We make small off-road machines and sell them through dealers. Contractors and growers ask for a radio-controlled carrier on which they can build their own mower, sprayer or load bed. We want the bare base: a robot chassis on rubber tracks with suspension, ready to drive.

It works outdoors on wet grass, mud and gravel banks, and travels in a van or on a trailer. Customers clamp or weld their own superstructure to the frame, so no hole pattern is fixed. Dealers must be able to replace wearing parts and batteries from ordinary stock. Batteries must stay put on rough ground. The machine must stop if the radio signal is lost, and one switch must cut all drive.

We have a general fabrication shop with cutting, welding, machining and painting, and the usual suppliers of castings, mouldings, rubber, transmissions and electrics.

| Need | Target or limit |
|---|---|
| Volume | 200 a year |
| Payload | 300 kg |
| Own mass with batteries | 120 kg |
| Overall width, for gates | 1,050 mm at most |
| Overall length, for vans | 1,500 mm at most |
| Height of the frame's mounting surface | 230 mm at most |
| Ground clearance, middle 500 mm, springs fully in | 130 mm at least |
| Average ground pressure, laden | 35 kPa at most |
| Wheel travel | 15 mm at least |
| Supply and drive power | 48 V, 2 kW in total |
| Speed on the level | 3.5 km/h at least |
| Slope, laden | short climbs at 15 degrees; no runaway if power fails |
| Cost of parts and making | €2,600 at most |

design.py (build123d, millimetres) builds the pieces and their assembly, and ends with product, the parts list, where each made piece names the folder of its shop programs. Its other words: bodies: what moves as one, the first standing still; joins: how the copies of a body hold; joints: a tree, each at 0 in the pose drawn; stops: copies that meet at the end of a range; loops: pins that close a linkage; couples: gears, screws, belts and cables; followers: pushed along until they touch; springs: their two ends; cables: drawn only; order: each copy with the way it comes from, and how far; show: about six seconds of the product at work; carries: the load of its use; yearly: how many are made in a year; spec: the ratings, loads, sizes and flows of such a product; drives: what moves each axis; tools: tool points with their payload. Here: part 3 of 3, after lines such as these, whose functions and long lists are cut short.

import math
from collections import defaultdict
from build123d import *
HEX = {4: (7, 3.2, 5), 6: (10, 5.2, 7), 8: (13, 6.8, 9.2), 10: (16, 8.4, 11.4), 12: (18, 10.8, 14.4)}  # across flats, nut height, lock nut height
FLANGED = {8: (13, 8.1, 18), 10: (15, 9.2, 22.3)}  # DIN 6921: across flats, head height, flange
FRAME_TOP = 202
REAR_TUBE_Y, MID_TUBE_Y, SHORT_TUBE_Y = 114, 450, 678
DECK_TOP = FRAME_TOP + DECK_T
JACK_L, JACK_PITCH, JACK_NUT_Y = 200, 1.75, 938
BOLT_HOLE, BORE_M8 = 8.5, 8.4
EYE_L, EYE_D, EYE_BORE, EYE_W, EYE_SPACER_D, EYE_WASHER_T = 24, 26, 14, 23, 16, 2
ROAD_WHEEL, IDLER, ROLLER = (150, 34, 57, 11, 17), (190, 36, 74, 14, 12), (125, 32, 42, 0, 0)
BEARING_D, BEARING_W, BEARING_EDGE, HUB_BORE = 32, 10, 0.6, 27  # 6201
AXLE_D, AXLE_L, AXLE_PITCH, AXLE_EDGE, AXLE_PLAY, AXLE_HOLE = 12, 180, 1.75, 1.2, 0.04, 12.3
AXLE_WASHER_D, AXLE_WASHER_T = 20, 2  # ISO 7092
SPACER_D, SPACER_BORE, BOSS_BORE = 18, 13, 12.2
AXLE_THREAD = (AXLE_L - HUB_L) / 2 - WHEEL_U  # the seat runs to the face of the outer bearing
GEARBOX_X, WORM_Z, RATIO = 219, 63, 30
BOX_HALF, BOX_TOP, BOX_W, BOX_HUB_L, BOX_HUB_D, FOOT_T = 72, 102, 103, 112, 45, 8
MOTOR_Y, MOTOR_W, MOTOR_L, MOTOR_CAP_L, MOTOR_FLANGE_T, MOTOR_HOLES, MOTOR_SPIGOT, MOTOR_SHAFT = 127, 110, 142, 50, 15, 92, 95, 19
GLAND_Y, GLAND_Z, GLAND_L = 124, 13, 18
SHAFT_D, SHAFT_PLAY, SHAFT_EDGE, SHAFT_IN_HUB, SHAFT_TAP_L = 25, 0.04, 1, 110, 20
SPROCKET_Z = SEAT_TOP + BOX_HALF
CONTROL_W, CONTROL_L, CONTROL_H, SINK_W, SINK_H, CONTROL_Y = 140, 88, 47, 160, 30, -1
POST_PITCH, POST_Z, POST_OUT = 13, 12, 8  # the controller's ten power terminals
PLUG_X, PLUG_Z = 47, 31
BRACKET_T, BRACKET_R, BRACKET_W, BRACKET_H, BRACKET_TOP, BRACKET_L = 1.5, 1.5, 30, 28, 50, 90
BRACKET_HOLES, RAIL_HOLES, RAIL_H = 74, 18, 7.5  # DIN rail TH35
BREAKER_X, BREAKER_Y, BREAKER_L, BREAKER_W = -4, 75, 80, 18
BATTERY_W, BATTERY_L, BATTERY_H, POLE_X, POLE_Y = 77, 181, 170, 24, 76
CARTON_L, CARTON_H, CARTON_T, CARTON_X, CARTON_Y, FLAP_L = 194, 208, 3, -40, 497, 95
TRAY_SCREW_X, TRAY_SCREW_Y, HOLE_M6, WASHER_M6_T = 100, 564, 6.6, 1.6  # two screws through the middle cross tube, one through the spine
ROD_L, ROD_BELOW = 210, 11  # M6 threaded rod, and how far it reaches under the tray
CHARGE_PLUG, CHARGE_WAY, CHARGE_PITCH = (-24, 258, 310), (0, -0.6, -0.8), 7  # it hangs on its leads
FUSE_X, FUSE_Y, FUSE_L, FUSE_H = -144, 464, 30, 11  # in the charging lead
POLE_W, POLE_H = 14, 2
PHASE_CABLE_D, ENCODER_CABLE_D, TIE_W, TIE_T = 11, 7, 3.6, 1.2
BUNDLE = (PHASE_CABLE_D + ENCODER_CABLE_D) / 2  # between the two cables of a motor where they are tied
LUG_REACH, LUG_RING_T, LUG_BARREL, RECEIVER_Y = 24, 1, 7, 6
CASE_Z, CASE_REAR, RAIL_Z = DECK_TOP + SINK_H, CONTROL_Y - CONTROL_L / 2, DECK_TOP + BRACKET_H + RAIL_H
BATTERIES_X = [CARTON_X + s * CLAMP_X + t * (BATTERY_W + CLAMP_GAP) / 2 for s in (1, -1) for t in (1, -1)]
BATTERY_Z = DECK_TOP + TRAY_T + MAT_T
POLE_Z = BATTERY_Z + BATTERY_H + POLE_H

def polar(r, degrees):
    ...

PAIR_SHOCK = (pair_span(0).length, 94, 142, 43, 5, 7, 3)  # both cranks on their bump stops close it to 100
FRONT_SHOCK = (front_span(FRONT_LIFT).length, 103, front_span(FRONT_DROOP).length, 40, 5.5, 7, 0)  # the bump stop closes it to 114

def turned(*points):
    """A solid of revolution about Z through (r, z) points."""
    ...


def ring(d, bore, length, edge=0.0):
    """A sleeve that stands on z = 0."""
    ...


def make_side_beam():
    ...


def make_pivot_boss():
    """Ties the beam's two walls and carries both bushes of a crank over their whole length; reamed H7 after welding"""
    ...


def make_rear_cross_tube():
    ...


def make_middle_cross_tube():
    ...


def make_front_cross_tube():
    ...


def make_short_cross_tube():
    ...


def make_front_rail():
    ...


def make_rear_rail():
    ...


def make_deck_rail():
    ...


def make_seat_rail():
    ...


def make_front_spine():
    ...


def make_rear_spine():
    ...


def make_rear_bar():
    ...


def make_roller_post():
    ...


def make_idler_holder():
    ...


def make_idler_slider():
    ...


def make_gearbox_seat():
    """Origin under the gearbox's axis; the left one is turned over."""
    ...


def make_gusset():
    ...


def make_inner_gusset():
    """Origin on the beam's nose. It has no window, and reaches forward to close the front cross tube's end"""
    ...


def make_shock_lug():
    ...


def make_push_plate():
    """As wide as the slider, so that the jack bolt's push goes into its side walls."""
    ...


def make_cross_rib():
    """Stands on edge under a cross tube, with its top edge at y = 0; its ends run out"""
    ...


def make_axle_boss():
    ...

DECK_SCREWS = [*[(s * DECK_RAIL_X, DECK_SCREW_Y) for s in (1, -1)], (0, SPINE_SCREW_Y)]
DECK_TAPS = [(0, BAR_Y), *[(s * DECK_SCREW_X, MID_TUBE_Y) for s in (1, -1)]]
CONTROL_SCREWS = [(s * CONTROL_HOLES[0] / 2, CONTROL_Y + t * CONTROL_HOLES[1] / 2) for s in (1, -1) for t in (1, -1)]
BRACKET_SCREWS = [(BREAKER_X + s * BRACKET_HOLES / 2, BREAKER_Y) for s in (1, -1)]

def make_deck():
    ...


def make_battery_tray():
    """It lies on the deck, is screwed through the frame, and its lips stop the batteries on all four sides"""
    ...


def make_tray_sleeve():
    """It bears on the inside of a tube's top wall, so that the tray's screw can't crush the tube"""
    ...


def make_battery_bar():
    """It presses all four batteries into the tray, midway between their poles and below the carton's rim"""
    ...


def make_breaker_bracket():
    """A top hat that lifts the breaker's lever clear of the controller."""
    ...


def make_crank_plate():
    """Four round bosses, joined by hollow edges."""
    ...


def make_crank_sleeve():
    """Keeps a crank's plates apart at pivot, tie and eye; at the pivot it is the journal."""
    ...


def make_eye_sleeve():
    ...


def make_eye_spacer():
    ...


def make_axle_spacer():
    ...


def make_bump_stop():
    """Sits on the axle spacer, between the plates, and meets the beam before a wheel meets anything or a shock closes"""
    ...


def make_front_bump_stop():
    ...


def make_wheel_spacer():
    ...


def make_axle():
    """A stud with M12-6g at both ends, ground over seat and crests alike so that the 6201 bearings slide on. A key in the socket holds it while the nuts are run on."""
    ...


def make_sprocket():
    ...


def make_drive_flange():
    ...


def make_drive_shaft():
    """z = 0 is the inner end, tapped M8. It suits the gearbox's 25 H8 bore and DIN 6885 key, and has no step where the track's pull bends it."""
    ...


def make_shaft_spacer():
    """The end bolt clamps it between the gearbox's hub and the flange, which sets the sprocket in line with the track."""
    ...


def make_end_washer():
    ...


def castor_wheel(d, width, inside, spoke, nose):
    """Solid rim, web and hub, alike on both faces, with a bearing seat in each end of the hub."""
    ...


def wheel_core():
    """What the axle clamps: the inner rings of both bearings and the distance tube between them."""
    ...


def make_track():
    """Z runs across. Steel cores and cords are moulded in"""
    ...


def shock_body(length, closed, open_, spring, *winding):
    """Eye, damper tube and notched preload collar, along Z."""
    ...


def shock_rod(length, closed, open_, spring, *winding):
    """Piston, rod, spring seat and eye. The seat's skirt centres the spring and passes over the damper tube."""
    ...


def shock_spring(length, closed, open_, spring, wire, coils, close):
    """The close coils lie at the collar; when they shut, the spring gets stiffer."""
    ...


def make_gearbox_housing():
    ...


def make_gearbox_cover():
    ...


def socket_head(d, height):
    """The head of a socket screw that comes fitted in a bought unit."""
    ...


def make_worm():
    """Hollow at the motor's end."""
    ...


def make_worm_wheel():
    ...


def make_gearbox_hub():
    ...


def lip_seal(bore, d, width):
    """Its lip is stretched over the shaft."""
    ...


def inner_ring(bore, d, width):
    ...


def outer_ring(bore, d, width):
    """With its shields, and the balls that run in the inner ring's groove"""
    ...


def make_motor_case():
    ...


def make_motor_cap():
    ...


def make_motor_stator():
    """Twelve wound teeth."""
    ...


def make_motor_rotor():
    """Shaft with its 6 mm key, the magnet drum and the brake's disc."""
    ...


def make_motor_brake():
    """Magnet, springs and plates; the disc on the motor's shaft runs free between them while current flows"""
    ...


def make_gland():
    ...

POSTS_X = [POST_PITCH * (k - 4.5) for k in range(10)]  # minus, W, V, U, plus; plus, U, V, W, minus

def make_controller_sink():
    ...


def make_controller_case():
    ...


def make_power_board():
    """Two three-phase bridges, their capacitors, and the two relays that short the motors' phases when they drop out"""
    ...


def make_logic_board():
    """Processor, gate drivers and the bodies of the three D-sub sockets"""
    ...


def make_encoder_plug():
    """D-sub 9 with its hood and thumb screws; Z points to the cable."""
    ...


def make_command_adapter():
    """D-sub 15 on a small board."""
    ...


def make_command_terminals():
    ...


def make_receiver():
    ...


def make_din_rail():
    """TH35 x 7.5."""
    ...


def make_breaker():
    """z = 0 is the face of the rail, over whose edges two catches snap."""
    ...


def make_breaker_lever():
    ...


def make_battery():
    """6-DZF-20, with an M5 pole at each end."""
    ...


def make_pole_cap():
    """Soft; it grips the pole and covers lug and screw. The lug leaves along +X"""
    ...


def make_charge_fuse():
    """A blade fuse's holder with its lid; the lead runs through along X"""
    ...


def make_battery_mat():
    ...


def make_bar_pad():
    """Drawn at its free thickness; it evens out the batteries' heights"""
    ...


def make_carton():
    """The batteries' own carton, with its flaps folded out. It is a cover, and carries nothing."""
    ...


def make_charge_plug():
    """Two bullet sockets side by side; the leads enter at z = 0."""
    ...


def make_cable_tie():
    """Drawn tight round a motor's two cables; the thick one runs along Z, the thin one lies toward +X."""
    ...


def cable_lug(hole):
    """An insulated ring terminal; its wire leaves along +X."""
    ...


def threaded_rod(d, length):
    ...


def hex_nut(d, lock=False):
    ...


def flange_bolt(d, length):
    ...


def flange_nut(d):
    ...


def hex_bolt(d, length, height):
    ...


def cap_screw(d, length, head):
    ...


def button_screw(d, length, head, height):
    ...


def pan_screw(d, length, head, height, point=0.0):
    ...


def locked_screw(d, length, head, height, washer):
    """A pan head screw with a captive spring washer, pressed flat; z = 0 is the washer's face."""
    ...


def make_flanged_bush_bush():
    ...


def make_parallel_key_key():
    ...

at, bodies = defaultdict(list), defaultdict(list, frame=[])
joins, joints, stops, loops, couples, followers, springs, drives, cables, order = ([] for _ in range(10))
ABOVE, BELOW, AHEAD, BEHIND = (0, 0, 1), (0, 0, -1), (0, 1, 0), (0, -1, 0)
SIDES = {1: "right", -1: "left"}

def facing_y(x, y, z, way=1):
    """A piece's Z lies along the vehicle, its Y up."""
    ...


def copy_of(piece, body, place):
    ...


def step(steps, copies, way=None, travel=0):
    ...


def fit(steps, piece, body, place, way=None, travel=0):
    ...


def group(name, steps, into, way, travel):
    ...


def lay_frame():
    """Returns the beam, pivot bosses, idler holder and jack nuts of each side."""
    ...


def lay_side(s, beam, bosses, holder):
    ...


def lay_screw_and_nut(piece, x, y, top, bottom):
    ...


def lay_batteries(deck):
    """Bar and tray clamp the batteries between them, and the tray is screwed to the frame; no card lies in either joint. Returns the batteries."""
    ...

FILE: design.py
def lay_electrics():
    deck = fit(order, "Deck", "frame", Pos(0, 0, FRAME_TOP), ABOVE, 10)
    for x, y in DECK_SCREWS:
        fit(order, "Deck screw", "frame", Pos(x, y, DECK_TOP), ABOVE, 20)
    for x, y in DECK_TAPS:
        fit(order, "Washer screw M4", "frame", Pos(x, y, DECK_TOP), ABOVE, 20)
    aside = []
    fit(aside, "Breaker bracket", "frame", Pos(BREAKER_X, BREAKER_Y, DECK_TOP))
    rail = fit(aside, "DIN rail", "frame", Pos(BREAKER_X, BREAKER_Y, DECK_TOP + BRACKET_H), ABOVE, 20)
    for v in (1, -1):
        fit(aside, "Screw M4", "frame", Pos(BREAKER_X, BREAKER_Y + v * RAIL_HOLES / 2, DECK_TOP + BRACKET_H + 1), ABOVE, 20)
        fit(aside, "Lock nut M4", "frame", Pos(BREAKER_X, BREAKER_Y + v * RAIL_HOLES / 2, DECK_TOP + BRACKET_H - BRACKET_T) * Rot(180, 0, 0), BELOW, 12)
    group("breaker stand", aside, order, ABOVE, 40)
    for x, y in BRACKET_SCREWS:
        lay_screw_and_nut("Screw M4", x, y, DECK_TOP + BRACKET_T, FRAME_TOP)
    breaker = [copy_of("Breaker", "frame", Pos(BREAKER_X, BREAKER_Y, RAIL_Z)), copy_of("Breaker lever", "frame", Pos(BREAKER_X, BREAKER_Y, RAIL_Z + 62))]
    step(order, breaker, ABOVE, 40)
    joins.append([breaker[0], rail, "snap"])
    base = Pos(0, CONTROL_Y, CASE_Z)
    case = copy_of("Controller case", "frame", base)
    step(order, [copy_of("Controller heat sink", "frame", base * Pos(0, 0, -SINK_H)), case, copy_of("Power board", "frame", base), copy_of("Logic board", "frame", base * Pos(0, -15, 24))], ABOVE, 60)
    for x, y in CONTROL_SCREWS:
        lay_screw_and_nut("Controller screw", x, y, CASE_Z, FRAME_TOP)
    for x in POSTS_X:
        fit(order, "Controller lug", "frame", facing_y(x, CASE_REAR - POST_OUT, CASE_Z + POST_Z, -1) * Rot(0, 0, -90), BEHIND, 15)
        fit(order, "Washer screw M4", "frame", facing_y(x, CASE_REAR - POST_OUT - LUG_RING_T, CASE_Z + POST_Z, -1), BEHIND, 15)
    for s in SIDES:  # the three D-sub plugs are pushed on and then held by their jack screws
        joins.append([fit(order, "Encoder plug", "frame", facing_y(s * PLUG_X, CASE_REAR, CASE_Z + PLUG_Z, -1), BEHIND, 15), case, "press"])
    socket = facing_y(0, CASE_REAR, CASE_Z + PLUG_Z, -1)
    adapter = [copy_of("Command adapter", "frame", socket), copy_of("Command terminals", "frame", socket * Pos(0, -0.7, 18))]
    step(order, adapter, BEHIND, 15)
    joins.append([adapter[0], case, "press"])
    joins.append([fit(order, "Receiver", "frame", Pos(0, RECEIVER_Y, CASE_Z + CONTROL_H), ABOVE, 20), case, "glue"])  # double-sided foam tape
    for x, battery in zip(BATTERIES_X, lay_batteries(deck)):
        for v in (1, -1):
            pole = Pos(x - POLE_X, CARTON_Y + v * POLE_Y, POLE_Z)
            fit(order, "Battery lug", "frame", pole * Rot(0, 0, -90 * v), ABOVE, 40)
            fit(order, "Pole screw", "frame", pole * Pos(0, 0, LUG_RING_T), ABOVE, 40)
            joins.append([fit(order, "Pole cap", "frame", pole * Pos(0, 0, -POLE_H) * Rot(0, 0, -90 * v), ABOVE, 40), battery, "press"])
    fit(order, "Charge fuse", "frame", Pos(FUSE_X, FUSE_Y, BATTERY_Z + BATTERY_H), ABOVE, 40)  # it lies on a battery, held by its leads
    fit(order, "Charge plug", "frame", Location(Plane(CHARGE_PLUG, x_dir=(1, 0, 0), z_dir=CHARGE_WAY)), ABOVE, 150)


def lead(d, finish, *points):
    """A cable through points; one that is given with a direction holds that direction."""
    spots = [Vector(p[0] if len(p) == 2 else p) for p in points]
    ways = [Vector(p[1]) if len(p) == 2 else (spots[k] - spots[k - 1]).normalized() + (spots[k + 1] - spots[k]).normalized() for k, p in enumerate(points)]
    cables.append({"d": d, "finish": finish, "through": [["frame", list(p), list(w.normalized())] for p, w in zip(spots, ways)]})


def lay_cables():
    lug_y, lug_z = CASE_REAR - POST_OUT - LUG_BARREL / 2, CASE_Z + POST_Z - LUG_REACH
    into_post = lambda x: ((x, lug_y, lug_z), ABOVE)
    up_to_post = lambda x, heading: [(Vector(x, lug_y, lug_z - 15.5) - polar(15.5, heading), polar(1, heading)), into_post(x)]
    pole = lambda k, v: (BATTERIES_X[k] - POLE_X, CARTON_Y + v * (POLE_Y - LUG_REACH), POLE_Z + LUG_BARREL / 2)
    mouth = lambda s, v=0: ((BREAKER_X + s * (BREAKER_L / 2 - 6), BREAKER_Y, RAIL_Z + 22 + v), (1, 0, 0))
    for k in range(3):  # series links, arched over the bar
        lead(6, "#e8552a plastic", (pole(k, -1), AHEAD), ((BATTERIES_X[k] + BATTERIES_X[k + 1]) / 2 - POLE_X, CARTON_Y, POLE_Z + 21), (pole(k + 1, 1), AHEAD))
    lead(6, "black rubber", (pole(3, -1), AHEAD), ((-184, 470, 414), ABOVE), ((-179, 445, 439), BEHIND), (-160, 390, 427), (-115, 320, 385), (-84, 200, 320), ((-76, 110, 270), (0, -1, -0.3)), mouth(-1))
    for v, s in ((3, 1), (-3, -1)):
        lead(4.5, "red plastic", mouth(1, v), (75, 70, 252 + v), (108 + v, 30, 222), (106 + v, -35, 212), ((68, -72 + v, 207), (-1, -0.1, 0)), *up_to_post(6.5 * s, 155))
    splice = ((-84, 62, 262), (-0.3, -0.8, -0.5))  # where the minus lead parts into a tail for each channel
    lead(6, "white plastic", (pole(0, 1), BEHIND), (55, 495, 408), (34, 395, 425), (-9, 300, 371), (-66, 115, 292), splice)
    lead(4.5, "black rubber", splice, (-102, 0, 228), ((-106, -30, 212), (0, -1, -0.3)), *up_to_post(POSTS_X[0], 0))
    lead(4.5, "black rubber", splice, ((-90, 44, 232), (0, 0.1, -1)), ((-62, 51, 207), (1, 0, 0)), ((66, 51, 207), (1, 0, 0)), ((92, 25, 207), BEHIND), ((92, -38, 207), BEHIND), *up_to_post(POSTS_X[9], 180))
    fuse = lambda u: ((FUSE_X + u * FUSE_L / 2, FUSE_Y, BATTERY_Z + BATTERY_H + FUSE_H / 2), (1, 0, 0))
    lead(3, "red plastic", (pole(3, -1), AHEAD), fuse(-1))
    for u, colour, over in ((1, "black rubber", [(pole(0, 1), BEHIND), (60, 495, 412), (39, 395, 430)]),
                            (-1, "red plastic", [fuse(1), (-90, 463, 414), (-10, 450, 428), ((26, 395, 430), (0, -1, -0.1))])):  # charging leads
        lead(3, colour, *over, (-8 + 4 * u, 304, 380), (-18 + 4 * u, 276, 345), (Vector(CHARGE_PLUG) + Vector(u * CHARGE_PITCH / 2, 0, 0), CHARGE_WAY))
    for s in SIDES:
        gland = lambda v: ((s * (GEARBOX_X - MOTOR_W / 2 - GLAND_L), MOTOR_Y + GLAND_Y, SPROCKET_Z + WORM_Z + v * GLAND_Z), (-s, 0, 0))
        split = (s * 92, -84, 211)
        ties = [*[Plane((s * 157, y, 358), x_dir=BELOW, z_dir=BEHIND) for y in (45, -30)],
                Plane((s * 176, -86, 258), x_dir=(-s, 0, 0), z_dir=BELOW), Plane((s * 131, -85, 211), x_dir=(0, -0.6, 0.8), z_dir=(-s, 0, 0))]
        thick, thin = ([(tie.origin + tie.x_dir * apart, tie.z_dir) for tie in ties] for apart in (0, BUNDLE))
        lead(PHASE_CABLE_D, "black rubber", gland(1), ((s * 108, 213, 340), BEHIND), (s * 134, 140, 350), *thick[:2],
             ((s * 167, -85, 310), (s * 0.22, -0.12, -1)), *thick[2:], (split, (-s, 0, 0)))
        for x, colour in zip(POSTS_X[6:9], ("red", "yellow", "black")):
            lead(4, colour + " plastic", (split, (-s, 0, 0)), ((s * (x + 14), -70, 207), (-s * 0.75, 0.65, 0)), into_post(s * x))
        lead(ENCODER_CABLE_D, "black rubber", gland(-1), ((s * 112, 217, 318), BEHIND), (s * 134, 140, 338), *thin[:2],
             ((s * 164, -78, 305), (0, -0.15, -1)), *thin[2:], (s * 80, -108, 228), ((s * 52, -106, 252), (-s * 0.45, 0.45, 0.75)), ((s * PLUG_X, CASE_REAR - 36, CASE_Z + PLUG_Z), AHEAD))
        order.append({"put": [copy_of("Cable tie", "frame", Location(tie)) for tie in ties], "in_place": "tied"})
    top = CASE_Z + CONTROL_H + 6.5
    lead(4, "black rubber", ((0, RECEIVER_Y - 17, top), BEHIND), (-12, -50, top), (-42, -92, 255), ((-45, -108, 228), (0.3, -0.1, -1)), ((-20, -108, 214), (1, 0, 0.2)),
         (6, -100, 244), ((11.4, CASE_REAR - 24, CASE_Z + PLUG_Z - 2), AHEAD))
    lead(1.2, "grey plastic", ((6, RECEIVER_Y + 18, top), AHEAD), (40, 48, top + 3), ((125, 40, 262), (1, -0.2, -0.5)))  # two aerials
    lead(1.2, "grey plastic", ((-6, RECEIVER_Y + 18, top), AHEAD), (-30, 42, top + 5), ((-72, 36, top + 4), (-1, -0.3, -0.1)))


side_beams, pivot_bosses, idler_holders = lay_frame()
for side_sign in SIDES:
    lay_side(side_sign, side_beams[side_sign], pivot_bosses[side_sign], idler_holders[side_sign])
lay_electrics()
lay_cables()


def copies(piece, shape):
    return [place * shape for place in at[piece]]


if __name__ == "__main__":
    assembly = Compound(children=[
        *copies("Side beam", make_side_beam()),  # Side beam
        *copies("Pivot boss", make_pivot_boss()),  # Pivot boss
        *copies("Rear cross tube", make_rear_cross_tube()),  # Rear cross tube
        *copies("Middle cross tube", make_middle_cross_tube()),  # Middle cross tube
        *copies("Front cross tube", make_front_cross_tube()),  # Front cross tube
        *copies("Short cross tube", make_short_cross_tube()),  # Short cross tube
        *copies("Front rail", make_front_rail()),  # Front rail
        *copies("Rear rail", make_rear_rail()),  # Rear rail
        *copies("Deck rail", make_deck_rail()),  # Deck rail
        *copies("Seat rail", make_seat_rail()),  # Seat rail
        *copies("Front spine", make_front_spine()),  # Front spine
        *copies("Rear spine", make_rear_spine()),  # Rear spine
        *copies("Rear bar", make_rear_bar()),  # Rear bar
        *copies("Roller post", make_roller_post()),  # Roller post
        *copies("Idler holder", make_idler_holder()),  # Idler holder
        *copies("Idler slider", make_idler_slider()),  # Idler slider
        *copies("Gearbox seat", make_gearbox_seat()),  # Gearbox seat
        *copies("Gusset", make_gusset()),  # Gusset
        *copies("Inner gusset", make_inner_gusset()),  # Inner gusset
        *copies("Shock lug", make_shock_lug()),  # Shock lug
        *copies("Push plate", make_push_plate()),  # Push plate
        *copies("Axle boss", make_axle_boss()),  # Axle boss
        *copies("Cross rib", make_cross_rib()),  # Cross rib
        *copies("Deck", make_deck()),  # Deck
        *copies("Breaker bracket", make_breaker_bracket()),  # Breaker bracket
        *copies("Battery tray", make_battery_tray()),  # Battery tray
        *copies("Battery bar", make_battery_bar()),  # Battery bar
        *copies("Tray sleeve", make_tray_sleeve()),  # Tray sleeve
        *copies("Crank plate", make_crank_plate()),  # Crank plate
        *copies("Crank sleeve", make_crank_sleeve()),  # Crank sleeve
        *copies("Eye sleeve", make_eye_sleeve()),  # Eye sleeve
        *copies("Eye spacer", make_eye_spacer()),  # Eye spacer
        *copies("Axle spacer", make_axle_spacer()),  # Axle spacer
        *copies("Bump stop", make_bump_stop()),  # Bump stop
        *copies("Front bump stop", make_front_bump_stop()),  # Front bump stop
        *copies("Wheel spacer", make_wheel_spacer()),  # Wheel spacer
        *copies("Axle", make_axle()),  # Axle
        *copies("Sprocket", make_sprocket()),  # Sprocket
        *copies("Drive flange", make_drive_flange()),  # Drive flange
        *copies("Drive shaft", make_drive_shaft()),  # Drive shaft
        *copies("Shaft spacer", make_shaft_spacer()),  # Shaft spacer
        *copies("End washer", make_end_washer()),  # End washer
        *copies("Track", make_track()),  # Track
        *copies("Shock body", shock_body(*PAIR_SHOCK)),  # Shock body
        *copies("Shock rod", shock_rod(*PAIR_SHOCK)),  # Shock rod
        *copies("Shock spring", shock_spring(*PAIR_SHOCK)),  # Shock spring
        *copies("Front shock body", shock_body(*FRONT_SHOCK)),  # Front shock body
        *copies("Front shock rod", shock_rod(*FRONT_SHOCK)),  # Front shock rod
        *copies("Front shock spring", shock_spring(*FRONT_SHOCK)),  # Front shock spring
        *copies("Road wheel", castor_wheel(*ROAD_WHEEL)),  # Road wheel
        *copies("Road wheel bearing", outer_ring(AXLE_D, BEARING_D, BEARING_W)),  # Road wheel bearing
        *copies("Road wheel core", wheel_core()),  # Road wheel core
        *copies("Idler wheel", castor_wheel(*IDLER)),  # Idler wheel
        *copies("Idler wheel bearing", outer_ring(AXLE_D, BEARING_D, BEARING_W)),  # Idler wheel bearing
        *copies("Idler wheel core", wheel_core()),  # Idler wheel core
        *copies("Top roller", castor_wheel(*ROLLER)),  # Top roller
        *copies("Top roller bearing", outer_ring(AXLE_D, BEARING_D, BEARING_W)),  # Top roller bearing
        *copies("Top roller core", wheel_core()),  # Top roller core
        *copies("Pivot bush", make_flanged_bush_bush()),  # Pivot bush
        *copies("Gearbox housing", make_gearbox_housing()),  # Gearbox housing
        *copies("Gearbox cover", make_gearbox_cover()),  # Gearbox cover
        *copies("Gearbox hub", make_gearbox_hub()),  # Gearbox hub
        *copies("Worm", make_worm()),  # Worm
        *copies("Worm wheel", make_worm_wheel()),  # Worm wheel
        *copies("Worm cap", turned((0, 0), (26, 0), (26, 8), (24, 8), (24, 2), (0, 2))),  # Worm cap
        *copies("Input seal", lip_seal(35, 52, 8)),  # Input seal
        *copies("Output seal", lip_seal(BOX_HUB_D, 65, 10)),  # Output seal
        *copies("Filler plug", socket_head(20, 3)),  # Filler plug
        *copies("Cover screw", socket_head(10, 6)),  # Cover screw
        *copies("Output bearing inner ring", inner_ring(BOX_HUB_D, 75, 16)),  # Output bearing inner ring
        *copies("Output bearing outer ring", outer_ring(BOX_HUB_D, 75, 16)),  # Output bearing outer ring
        *copies("Worm rear bearing inner ring", inner_ring(25, 52, 15)),  # Worm rear bearing inner ring
        *copies("Worm rear bearing outer ring", outer_ring(25, 52, 15)),  # Worm rear bearing outer ring
        *copies("Worm front bearing inner ring", inner_ring(35, 62, 14)),  # Worm front bearing inner ring
        *copies("Worm front bearing outer ring", outer_ring(35, 62, 14)),  # Worm front bearing outer ring
        *copies("Motor case", make_motor_case()),  # Motor case
        *copies("Motor cap", make_motor_cap()),  # Motor cap
        *copies("Motor stator", make_motor_stator()),  # Motor stator
        *copies("Motor rotor", make_motor_rotor()),  # Motor rotor
        *copies("Motor brake", make_motor_brake()),  # Motor brake
        *copies("Motor encoder", ring(48, 9, 9)),  # Motor encoder
        *copies("Motor gland", make_gland()),  # Motor gland
        *copies("Motor cap screw", socket_head(7, 4)),  # Motor cap screw
        *copies("Motor front bearing inner ring", inner_ring(20, 47, 14)),  # Motor front bearing inner ring
        *copies("Motor front bearing outer ring", outer_ring(20, 47, 14)),  # Motor front bearing outer ring
        *copies("Motor rear bearing inner ring", inner_ring(17, 40, 12)),  # Motor rear bearing inner ring
        *copies("Motor rear bearing outer ring", outer_ring(17, 40, 12)),  # Motor rear bearing outer ring

        *copies("Key", make_parallel_key_key()),  # Key
        *copies("Controller heat sink", make_controller_sink()),  # Controller heat sink
        *copies("Controller case", make_controller_case()),  # Controller case
        *copies("Power board", make_power_board()),  # Power board
        *copies("Logic board", make_logic_board()),  # Logic board
        *copies("Encoder plug", make_encoder_plug()),  # Encoder plug
        *copies("Command adapter", make_command_adapter()),  # Command adapter
        *copies("Command terminals", make_command_terminals()),  # Command terminals
        *copies("Receiver", make_receiver()),  # Receiver
        *copies("Breaker", make_breaker()),  # Breaker
        *copies("Breaker lever", make_breaker_lever()),  # Breaker lever
        *copies("DIN rail", make_din_rail()),  # DIN rail
        *copies("Battery", make_battery()),  # Battery
        *copies("Pole cap", make_pole_cap()),  # Pole cap
        *copies("Battery mat", make_battery_mat()),  # Battery mat
        *copies("Bar pad", make_bar_pad()),  # Bar pad
        *copies("Carton", make_carton()),  # Carton
        *copies("Charge fuse", make_charge_fuse()),  # Charge fuse
        *copies("Charge plug", make_charge_plug()),  # Charge plug
        *copies("Cable tie", make_cable_tie()),  # Cable tie
        *copies("Battery lug", cable_lug(5.3)),  # Battery lug
        *copies("Controller lug", cable_lug(4.3)),  # Controller lug
        *copies("Crank bolt", flange_bolt(8, 65)),  # Crank bolt
        *copies("Eye bolt", flange_bolt(8, 120)),  # Eye bolt
        *copies("Anchor bolt", flange_bolt(8, 50)),  # Anchor bolt
        *copies("Foot bolt", flange_bolt(8, 25)),  # Foot bolt
        *copies("End bolt", flange_bolt(8, 20)),  # End bolt
        *copies("Sprocket bolt", flange_bolt(10, 30)),  # Sprocket bolt
        *copies("Eye washer", ring(24, BORE_M8, EYE_WASHER_T)),  # Eye washer
        *copies("Axle washer", ring(AXLE_WASHER_D, SPACER_BORE, AXLE_WASHER_T)),  # Axle washer
        *copies("Washer M6", ring(18, 6.4, WASHER_M6_T)),  # Washer M6
        *copies("Jack nut", hex_nut(12)),  # Jack nut
        *copies("Jack bolt", hex_bolt(12, JACK_L, 7.5)),  # Jack bolt
        *copies("Axle nut", hex_nut(12, lock=True)),  # Axle nut
        *copies("Lock nut M10", hex_nut(10, lock=True)),  # Lock nut M10
        *copies("Lock nut M8", hex_nut(8, lock=True)),  # Lock nut M8
        *copies("Lock nut M6", hex_nut(6, lock=True)),  # Lock nut M6
        *copies("Lock nut M4", hex_nut(4, lock=True)),  # Lock nut M4
        *copies("Nut M6", hex_nut(6)),  # Nut M6
        *copies("Foot nut", flange_nut(8)),  # Foot nut
        *copies("Motor screw", cap_screw(8, 45, 13)),  # Motor screw
        *copies("Clamp rod", threaded_rod(6, ROD_L)),  # Clamp rod
        *copies("Tray screw", button_screw(6, 35, 10.5, 3.3)),  # Tray screw
        *copies("Controller screw", pan_screw(4, 40, 8, 3.1)),  # Controller screw
        *copies("Screw M4", pan_screw(4, 10, 8, 3.1)),  # Screw M4
        *copies("Washer screw M4", locked_screw(4, 8, 8, 3.1, 0.8)),  # Washer screw M4
        *copies("Pole screw", locked_screw(5, 12, 9.5, 3.7, 1.2)),  # Pole screw
        *copies("Deck screw", pan_screw(4.2, 13, 8, 3.5, point=3.4)),  # Deck screw
    ])

GREY, BLUE, BOX_BLUE, ZINC, GOLD, IVORY = "#a9adb3 paint", "#12398f paint", "#0b63cf paint", "zinc steel", "#c4a668 paint", "#f1eeda plastic"
S235, S355 = "mild steel S235", "structural steel S355"
GEARBOX = "worm gearbox NMRV063, 30:1, hollow output 25, input 19, 110 square flange, oil filled"
MOTOR = "brushless DC motor 110 square, 48 V 1000 W, 3000 rpm, 3.2 Nm, with Hall sensors, encoder and spring-applied brake 48 V 20 W, 4 Nm"
CONTROLLER = "dual channel brushless motor controller 24 to 60 V, 2 x 25 A, 50 A peak, radio input with fail-safe stop, dynamic brake relays, and a 48 V 1 A brake output in each encoder socket"
SHOCK = "coil-over shock absorber 142 mm open, 48 stroke, chromed, progressive 16 to 28 N/mm, spring free length 93"
SHOCK_FRONT = "coil-over shock absorber 133 mm open, 30 stroke, chromed, 32 N/mm, spring free length 84"
BREAKER = "DC circuit breaker 63 A, 1 pole, 125 V, for DIN rail: main switch and fuse"
ADAPTER = "D-sub 15 to screw terminal adapter"
PAYLOAD_KG, PAYLOAD_N, PAYLOAD_AT = 300, 2950, [0, MID_TUBE_Y, FRAME_TOP]


def made(material, finish, *names, **more):
    return {name: {"folder": name.lower().replace(" ", "_"), "material": material, "finish": finish, **more} for name in names}


def bought(name, material, finish, grams, **more):
    return {"bought": name, "material": material, "finish": finish, "grams": grams, **more}


def thread(male, d, pitch, start, end):
    return {"male": male, "d": d, "pitch": pitch, "from": list(start), "to": list(end)}


def bought_bolt(d, length, grams, more=""):
    return bought(f"hex flange bolt M{d} x {length}, class 8.8, zinc plated, DIN 6921{more}", "steel, class 8.8", GOLD, grams,
                  threads=[thread(True, d, {8: 1.25, 10: 1.5}[d], (0, 0, min(2 * d + 6 - length, 0) if length > 30 else 0), (0, 0, -length))])


def bought_bearing(piece, unit, grams):
    return {f"{piece} inner ring": bought(unit, "bearing steel", "bright steel", round(0.3 * grams)), f"{piece} outer ring": bought(unit, "bearing steel", "bright steel", round(0.7 * grams))}


def bought_shock(piece, unit, spring_grams):
    return {f"{piece} {part}": bought(unit, material, "chrome", grams) for part, material, grams in (("body", "steel", 150), ("rod", "steel", 90), ("spring", "spring steel", spring_grams))}


def bought_wheel(piece, sizes, kilograms, grams):
    unit = f"solid nylon castor wheel {sizes[0]} x {sizes[1]}, {kilograms} kg, with two sealed 6201 ball bearings and their distance tube"
    return {piece: bought(unit, "PA6", IVORY, grams), f"{piece} bearing": bought(unit, "bearing steel", "blackened steel", 26), f"{piece} core": bought(unit, "bearing steel", "bright steel", 37)}


def running(degrees):
    return {f"{side} sprocket": degrees for side in SIDES.values()}


def lifting(*angles):
    """The cranks of both sides, from the front."""
    return {f"{side} crank {k}": angle for side in SIDES.values() for k, angle in enumerate(angles, 1)}


product = {
    "name": "Suspended rubber-track robot chassis",
    "yearly": 200,
    "pieces": {
        **made(S235, GREY, "Side beam", "Pivot boss", "Front rail", "Rear rail", "Deck rail", "Seat rail", "Front spine",
               "Rear spine", "Rear bar", "Roller post", "Idler holder", "Idler slider", "Gusset", "Inner gusset", "Shock lug", "Push plate", "Axle boss"),
        **made(S355, GREY, "Rear cross tube", "Middle cross tube", "Front cross tube", "Short cross tube", "Cross rib", "Gearbox seat"),
        **made(S355, BLUE, "Crank plate", "Sprocket", "Drive flange"),
        **made(S235, BLUE, "Shaft spacer"),
        **made("alloy steel 42CrMo4", BLUE, "Drive shaft", threads=[thread(False, 8, 1.25, (0, 0, 0), (0, 0, SHAFT_TAP_L))]),
        **made("steel C45", ZINC, "Axle", threads=[thread(True, AXLE_D, AXLE_PITCH, (0, 0, e * AXLE_L / 2), (0, 0, e * (AXLE_L / 2 - AXLE_THREAD))) for e in (1, -1)]),
        **made("steel C45", ZINC, "Crank sleeve", "Eye sleeve"),
        **made("TPU", "black rubber", "Bump stop", "Front bump stop"),
        **made(S235, ZINC, "Eye spacer", "Axle spacer", "Wheel spacer", "End washer", "Tray sleeve"),
        **made("steel DC01", "#232326 paint", "Deck", "Breaker bracket"),
        **made(S235, "#232326 paint", "Battery tray", "Battery bar"),
        **bought_wheel("Road wheel", ROAD_WHEEL, 300, 454),
        **bought_wheel("Idler wheel", IDLER, 350, 718),
        **bought_wheel("Top roller", ROLLER, 250, 306),
        "Track": bought("rubber track 150 x 60 x 48, endless toothed belt with steel cores and cords", "rubber", "#2b2b30 rubber", 10200),
        **bought_shock("Shock", SHOCK, 130),
        **bought_shock("Front shock", SHOCK_FRONT, 142),
        "Pivot bush": bought("flanged plain bush 14 x 16 x 12, flange 22, plastic", "filled pa6 with solid lubricant", "dark grey plastic", 1.08),
        "Gearbox housing": bought(GEARBOX, "aluminium", BOX_BLUE, 2500),
        "Gearbox cover": bought(GEARBOX, "aluminium", BOX_BLUE, 400),
        "Gearbox hub": bought(GEARBOX, "cast iron", "bright steel", 1000),
        "Worm": bought(GEARBOX, "case-hardened steel", "bright steel", 750),
        "Worm wheel": bought(GEARBOX, "bronze", "bronze", 650),
        "Worm cap": bought(GEARBOX, "steel, rubber covered", "black plastic", 20),
        "Input seal": bought(GEARBOX, "rubber NBR", "black rubber", 15),
        "Output seal": bought(GEARBOX, "rubber NBR", "black rubber", 25),
        "Filler plug": bought(GEARBOX, "steel", ZINC, 6),
        "Cover screw": bought(GEARBOX, "steel", ZINC, 3),
        **bought_bearing("Output bearing", GEARBOX, 245),
        **bought_bearing("Worm rear bearing", GEARBOX, 128),
        **bought_bearing("Worm front bearing", GEARBOX, 155),
        "Motor case": bought(MOTOR, "aluminium", "#111113 paint", 1400),
        "Motor cap": bought(MOTOR, "aluminium", "#111113 paint", 400),
        "Motor brake": bought(MOTOR, "electrical steel and copper", "blackened steel", 750),
        "Motor stator": bought(MOTOR, "electrical steel and copper", "copper", 2000),
        "Motor rotor": bought(MOTOR, "steel and magnets", "bright steel", 1250),
        "Motor encoder": bought(MOTOR, "plastic", "green plastic", 40),
        "Motor gland": bought(MOTOR, "brass", "chrome", 20),
        "Motor cap screw": bought(MOTOR, "steel", ZINC, 1),
        **bought_bearing("Motor front bearing", MOTOR, 106),
        **bought_bearing("Motor rear bearing", MOTOR, 65),
        "Key": bought("parallel key DIN6885 A 8 x 7 x 50, steel C45", "steel C45", "bright steel", 21),
        "Controller heat sink": bought(CONTROLLER, "aluminium", "#151517 paint", 500),
        "Controller case": bought(CONTROLLER, "aluminium", "#151517 paint", 220,
                                  threads=[thread(False, 4, 0.7, (x, -CONTROL_L / 2 - POST_OUT, POST_Z), (x, -CONTROL_L / 2, POST_Z)) for x in POSTS_X]),
        "Power board": bought(CONTROLLER, "FR4", "green plastic", 180),
        "Logic board": bought(CONTROLLER, "FR4", "green plastic", 50),
        "Encoder plug": bought("D-sub 9 plug with moulded hood", "PVC", "black plastic", 20),
        "Command adapter": bought(ADAPTER, "steel and FR4", "#3a3c40 plastic", 20),
        "Command terminals": bought(ADAPTER, "PA6", "#63d09a plastic", 8),
        "Receiver": bought("radio receiver 2.4 GHz, 7 channels, 5 V 0.1 A, range 200 m or more", "ABS", "black plastic", 12),
        "Breaker": bought(BREAKER, "PA6", "white plastic", 110),
        "Breaker lever": bought(BREAKER, "PA6", "#2a8fe0 plastic", 2),
        "DIN rail": bought("DIN rail TH35 x 7.5, 30 long", "steel", ZINC, 10),
        "Battery": bought("sealed lead-acid battery 6-DZF-20, 12 V 20 Ah", "ABS and lead", "#1b1d1c plastic", 6200,
                          threads=[thread(False, 5, 0.8, (-POLE_X, v * POLE_Y, BATTERY_H + POLE_H), (-POLE_X, v * POLE_Y, BATTERY_H - 10)) for v in (1, -1)]),
        "Carton": bought("carton of the set of four batteries", "corrugated card", "#a3182a paint", 350, inside="#e2b48c paint"),
        "Battery mat": bought("self-adhesive anti-slip rubber mat, 8 thick", "rubber", "black rubber", 500),
        "Bar pad": bought("self-adhesive closed-cell EPDM sponge strip 25 x 6, firm", "foam", "black rubber", 14),
        "Pole cap": bought("insulating cap for a battery pole, soft, as supplied with the batteries", "rubber", "red rubber", 1),
        "Charge fuse": bought("in-line blade fuse holder with a 10 A, 80 V fuse", "PVC and brass", "black plastic", 9),
        "Charge plug": bought("two-pole insulated bullet socket, 60 V 15 A, on the charging leads", "PVC and brass", "#1f9be8 plastic", 6),
        "Cable tie": bought("nylon cable tie, 3.6 wide, black", "PA6", "black plastic", 0.5),
        "Battery lug": bought("insulated ring lug for M5, 10 mm2, 70 A", "copper", "red plastic", 4),
        "Controller lug": bought("insulated ring lug for M4, 6 mm2, 50 A", "copper", "yellow plastic", 2),
        "Crank bolt": bought_bolt(8, 65, 34),
        "Eye bolt": bought_bolt(8, 120, 56),
        "Anchor bolt": bought_bolt(8, 50, 29),
        "Foot bolt": bought_bolt(8, 25, 19),
        "Foot nut": bought("hexagon flange nut M8, class 8, serrated so that it needs no spanner", "steel, class 8", ZINC, 8, threads=[thread(False, 8, 1.25, (0, 0, 0), (0, 0, FLANGED[8][1]))]),
        "End bolt": bought_bolt(8, 20, 17, ", with a thread-locking patch"),
        "Sprocket bolt": bought_bolt(10, 30, 34),
        "Eye washer": bought("large or penny washer ISO7093 M8, 24 x 2, zinc steel", "steel", ZINC, 6),
        "Axle washer": bought("small washer ISO7092 M12, 20 x 2, zinc steel", "steel", ZINC, 2.9),
        "Washer M6": bought("large or penny washer ISO7093 M6, 18 x 1.6, zinc steel", "steel", ZINC, 2.8),
        "Jack nut": bought("hexagon nut M12, unplated, for welding on", S235, GREY, 15, threads=[thread(False, 12, JACK_PITCH, (0, 0, 0), (0, 0, HEX[12][1]))]),
        "Jack bolt": bought(f"hex bolt M12 x {JACK_L}, full thread, class 8.8, black, with a nylon locking stripe", "steel, class 8.8", "blackened steel", 165,
                            threads=[thread(True, 12, JACK_PITCH, (0, 0, 0), (0, 0, -JACK_L))]),
        "Axle nut": {"bought": "ISO7040 M12"},
        "Lock nut M10": {"bought": "ISO7040 M10"},
        "Lock nut M8": {"bought": "ISO7040 M8"},
        "Lock nut M6": {"bought": "ISO7040 M6"},
        "Lock nut M4": {"bought": "ISO10511 M4"},
        "Nut M6": {"bought": "ISO4032 M6"},
        "Motor screw": {"bought": "ISO4762 M8x45", "finish": ZINC},
        "Clamp rod": {"bought": f"ROD M6x{ROD_L}", "finish": ZINC},
        "Tray screw": {"bought": "ISO7380 M6x35", "finish": ZINC},
        "Controller screw": {"bought": "ISO7045 M4x40"},
        "Screw M4": {"bought": "ISO7045 M4x10"},
        "Washer screw M4": bought("pan head screw M4 x 8 with captive spring washer, zinc plated", "steel", ZINC, 1.6, threads=[thread(True, 4, 0.7, (0, 0, 0), (0, 0, -7.2))]),
        "Pole screw": bought("pan head screw M5 x 12 with captive spring washer, zinc plated", "steel", ZINC, 3.2, threads=[thread(True, 5, 0.8, (0, 0, 0), (0, 0, -10.8))]),
        "Deck screw": {"bought": "TAPPING 4.2x13"},
    },
    "bodies": dict(bodies),
    "joins": joins,
    "joints": joints,
    "stops": stops,
    "loops": loops,
    "couples": couples,
    "followers": followers,
    "springs": springs,
    "drives": drives,
    "tools": [{"on": "Middle cross tube-1", "at": PAYLOAD_AT, "payload_kg": PAYLOAD_KG}],
    "carries": [{"on": ["Front rail-1", "Front rail-2", "Rear rail-1", "Rear rail-2"], "newtons": PAYLOAD_N}],
    # Supply: four 12 V 20 Ah batteries in series give 48 V, 50 A steady and 100 A peak, through 10 mm2 leads. The plus lead passes the 63 A breaker,
    #   which is main switch, fuse and the stop that cuts both drives, and goes on as two 6 mm2 leads to the controller's plus posts. The white
    #   minus lead is spliced to two 6 mm2 tails, one for each minus post. The charger (59 V, 3 A) plugs onto two 1.5 mm2 leads from the end poles;
    #   the red one passes a 10 A fuse next to its pole. The frame carries no current.
    # 5 V, 0.5 A: from the controller's converter, for the receiver and the motors' Hall sensors and encoders.
    # Each motor: U, V and W of its channel (25 A, 50 A peak) by a three-core 4 mm2 cable to the upper gland; Hall sensors, encoder and brake by a
    #   screened cable from the lower gland to the D-sub 9 on its side. There is no fan.
    # Braking: the worm holds the chassis at rest but runs back once it moves, so the controller brakes. Its two brake relays drop out when the
    #   breaker is thrown or trips, and short each motor's phases; the motors' spring-applied brakes lose their current too, and hold the chassis.
    # Receiver: throttle, steering and 5 V by a four-core lead to the D-sub 15 terminals; the controller stops both motors when the signal is lost.
    "cables": cables,  # their lugs are crimped on before they go to the posts; the order lists the lugs alone
    "order": order,
    "show": [{"move": {**running(240), **lifting(0, 0, 0, 0, 0)}, "seconds": 0.8, "steady": True},
             {"move": {**running(360), **lifting(9, 0, 0, 0, 0)}, "seconds": 0.4, "steady": True},
             {"move": {**running(480), **lifting(0, 12, -2, 0, 0)}, "seconds": 0.4, "steady": True},
             {"move": {**running(660), **lifting(0, -2, 12, 12, -2)}, "seconds": 0.6, "steady": True},
             {"move": {**running(840), **lifting(0, 0, 0, -2, 12)}, "seconds": 0.6, "steady": True},
             {"move": {**running(960), **lifting(9, 12, 12, 12, 12)}, "seconds": 0.4, "steady": True},
             {"move": {**running(1080), **lifting(0, 0, 0, 0, 0)}, "seconds": 0.4, "steady": True},
             {"move": {"left sprocket": 1440, "right sprocket": 720}, "seconds": 1.5},
             {"move": {"left jack bolt": -1440, "right jack bolt": -1440}, "seconds": 0.9}],
    "spec": {"grams": 120000, "size": [950, 1320, None], "volts": 48, "watts": 2000,
             "loads": [{"on": "Middle cross tube-1", "newtons": PAYLOAD_N, "way": list(BELOW), "at": PAYLOAD_AT}]},
}
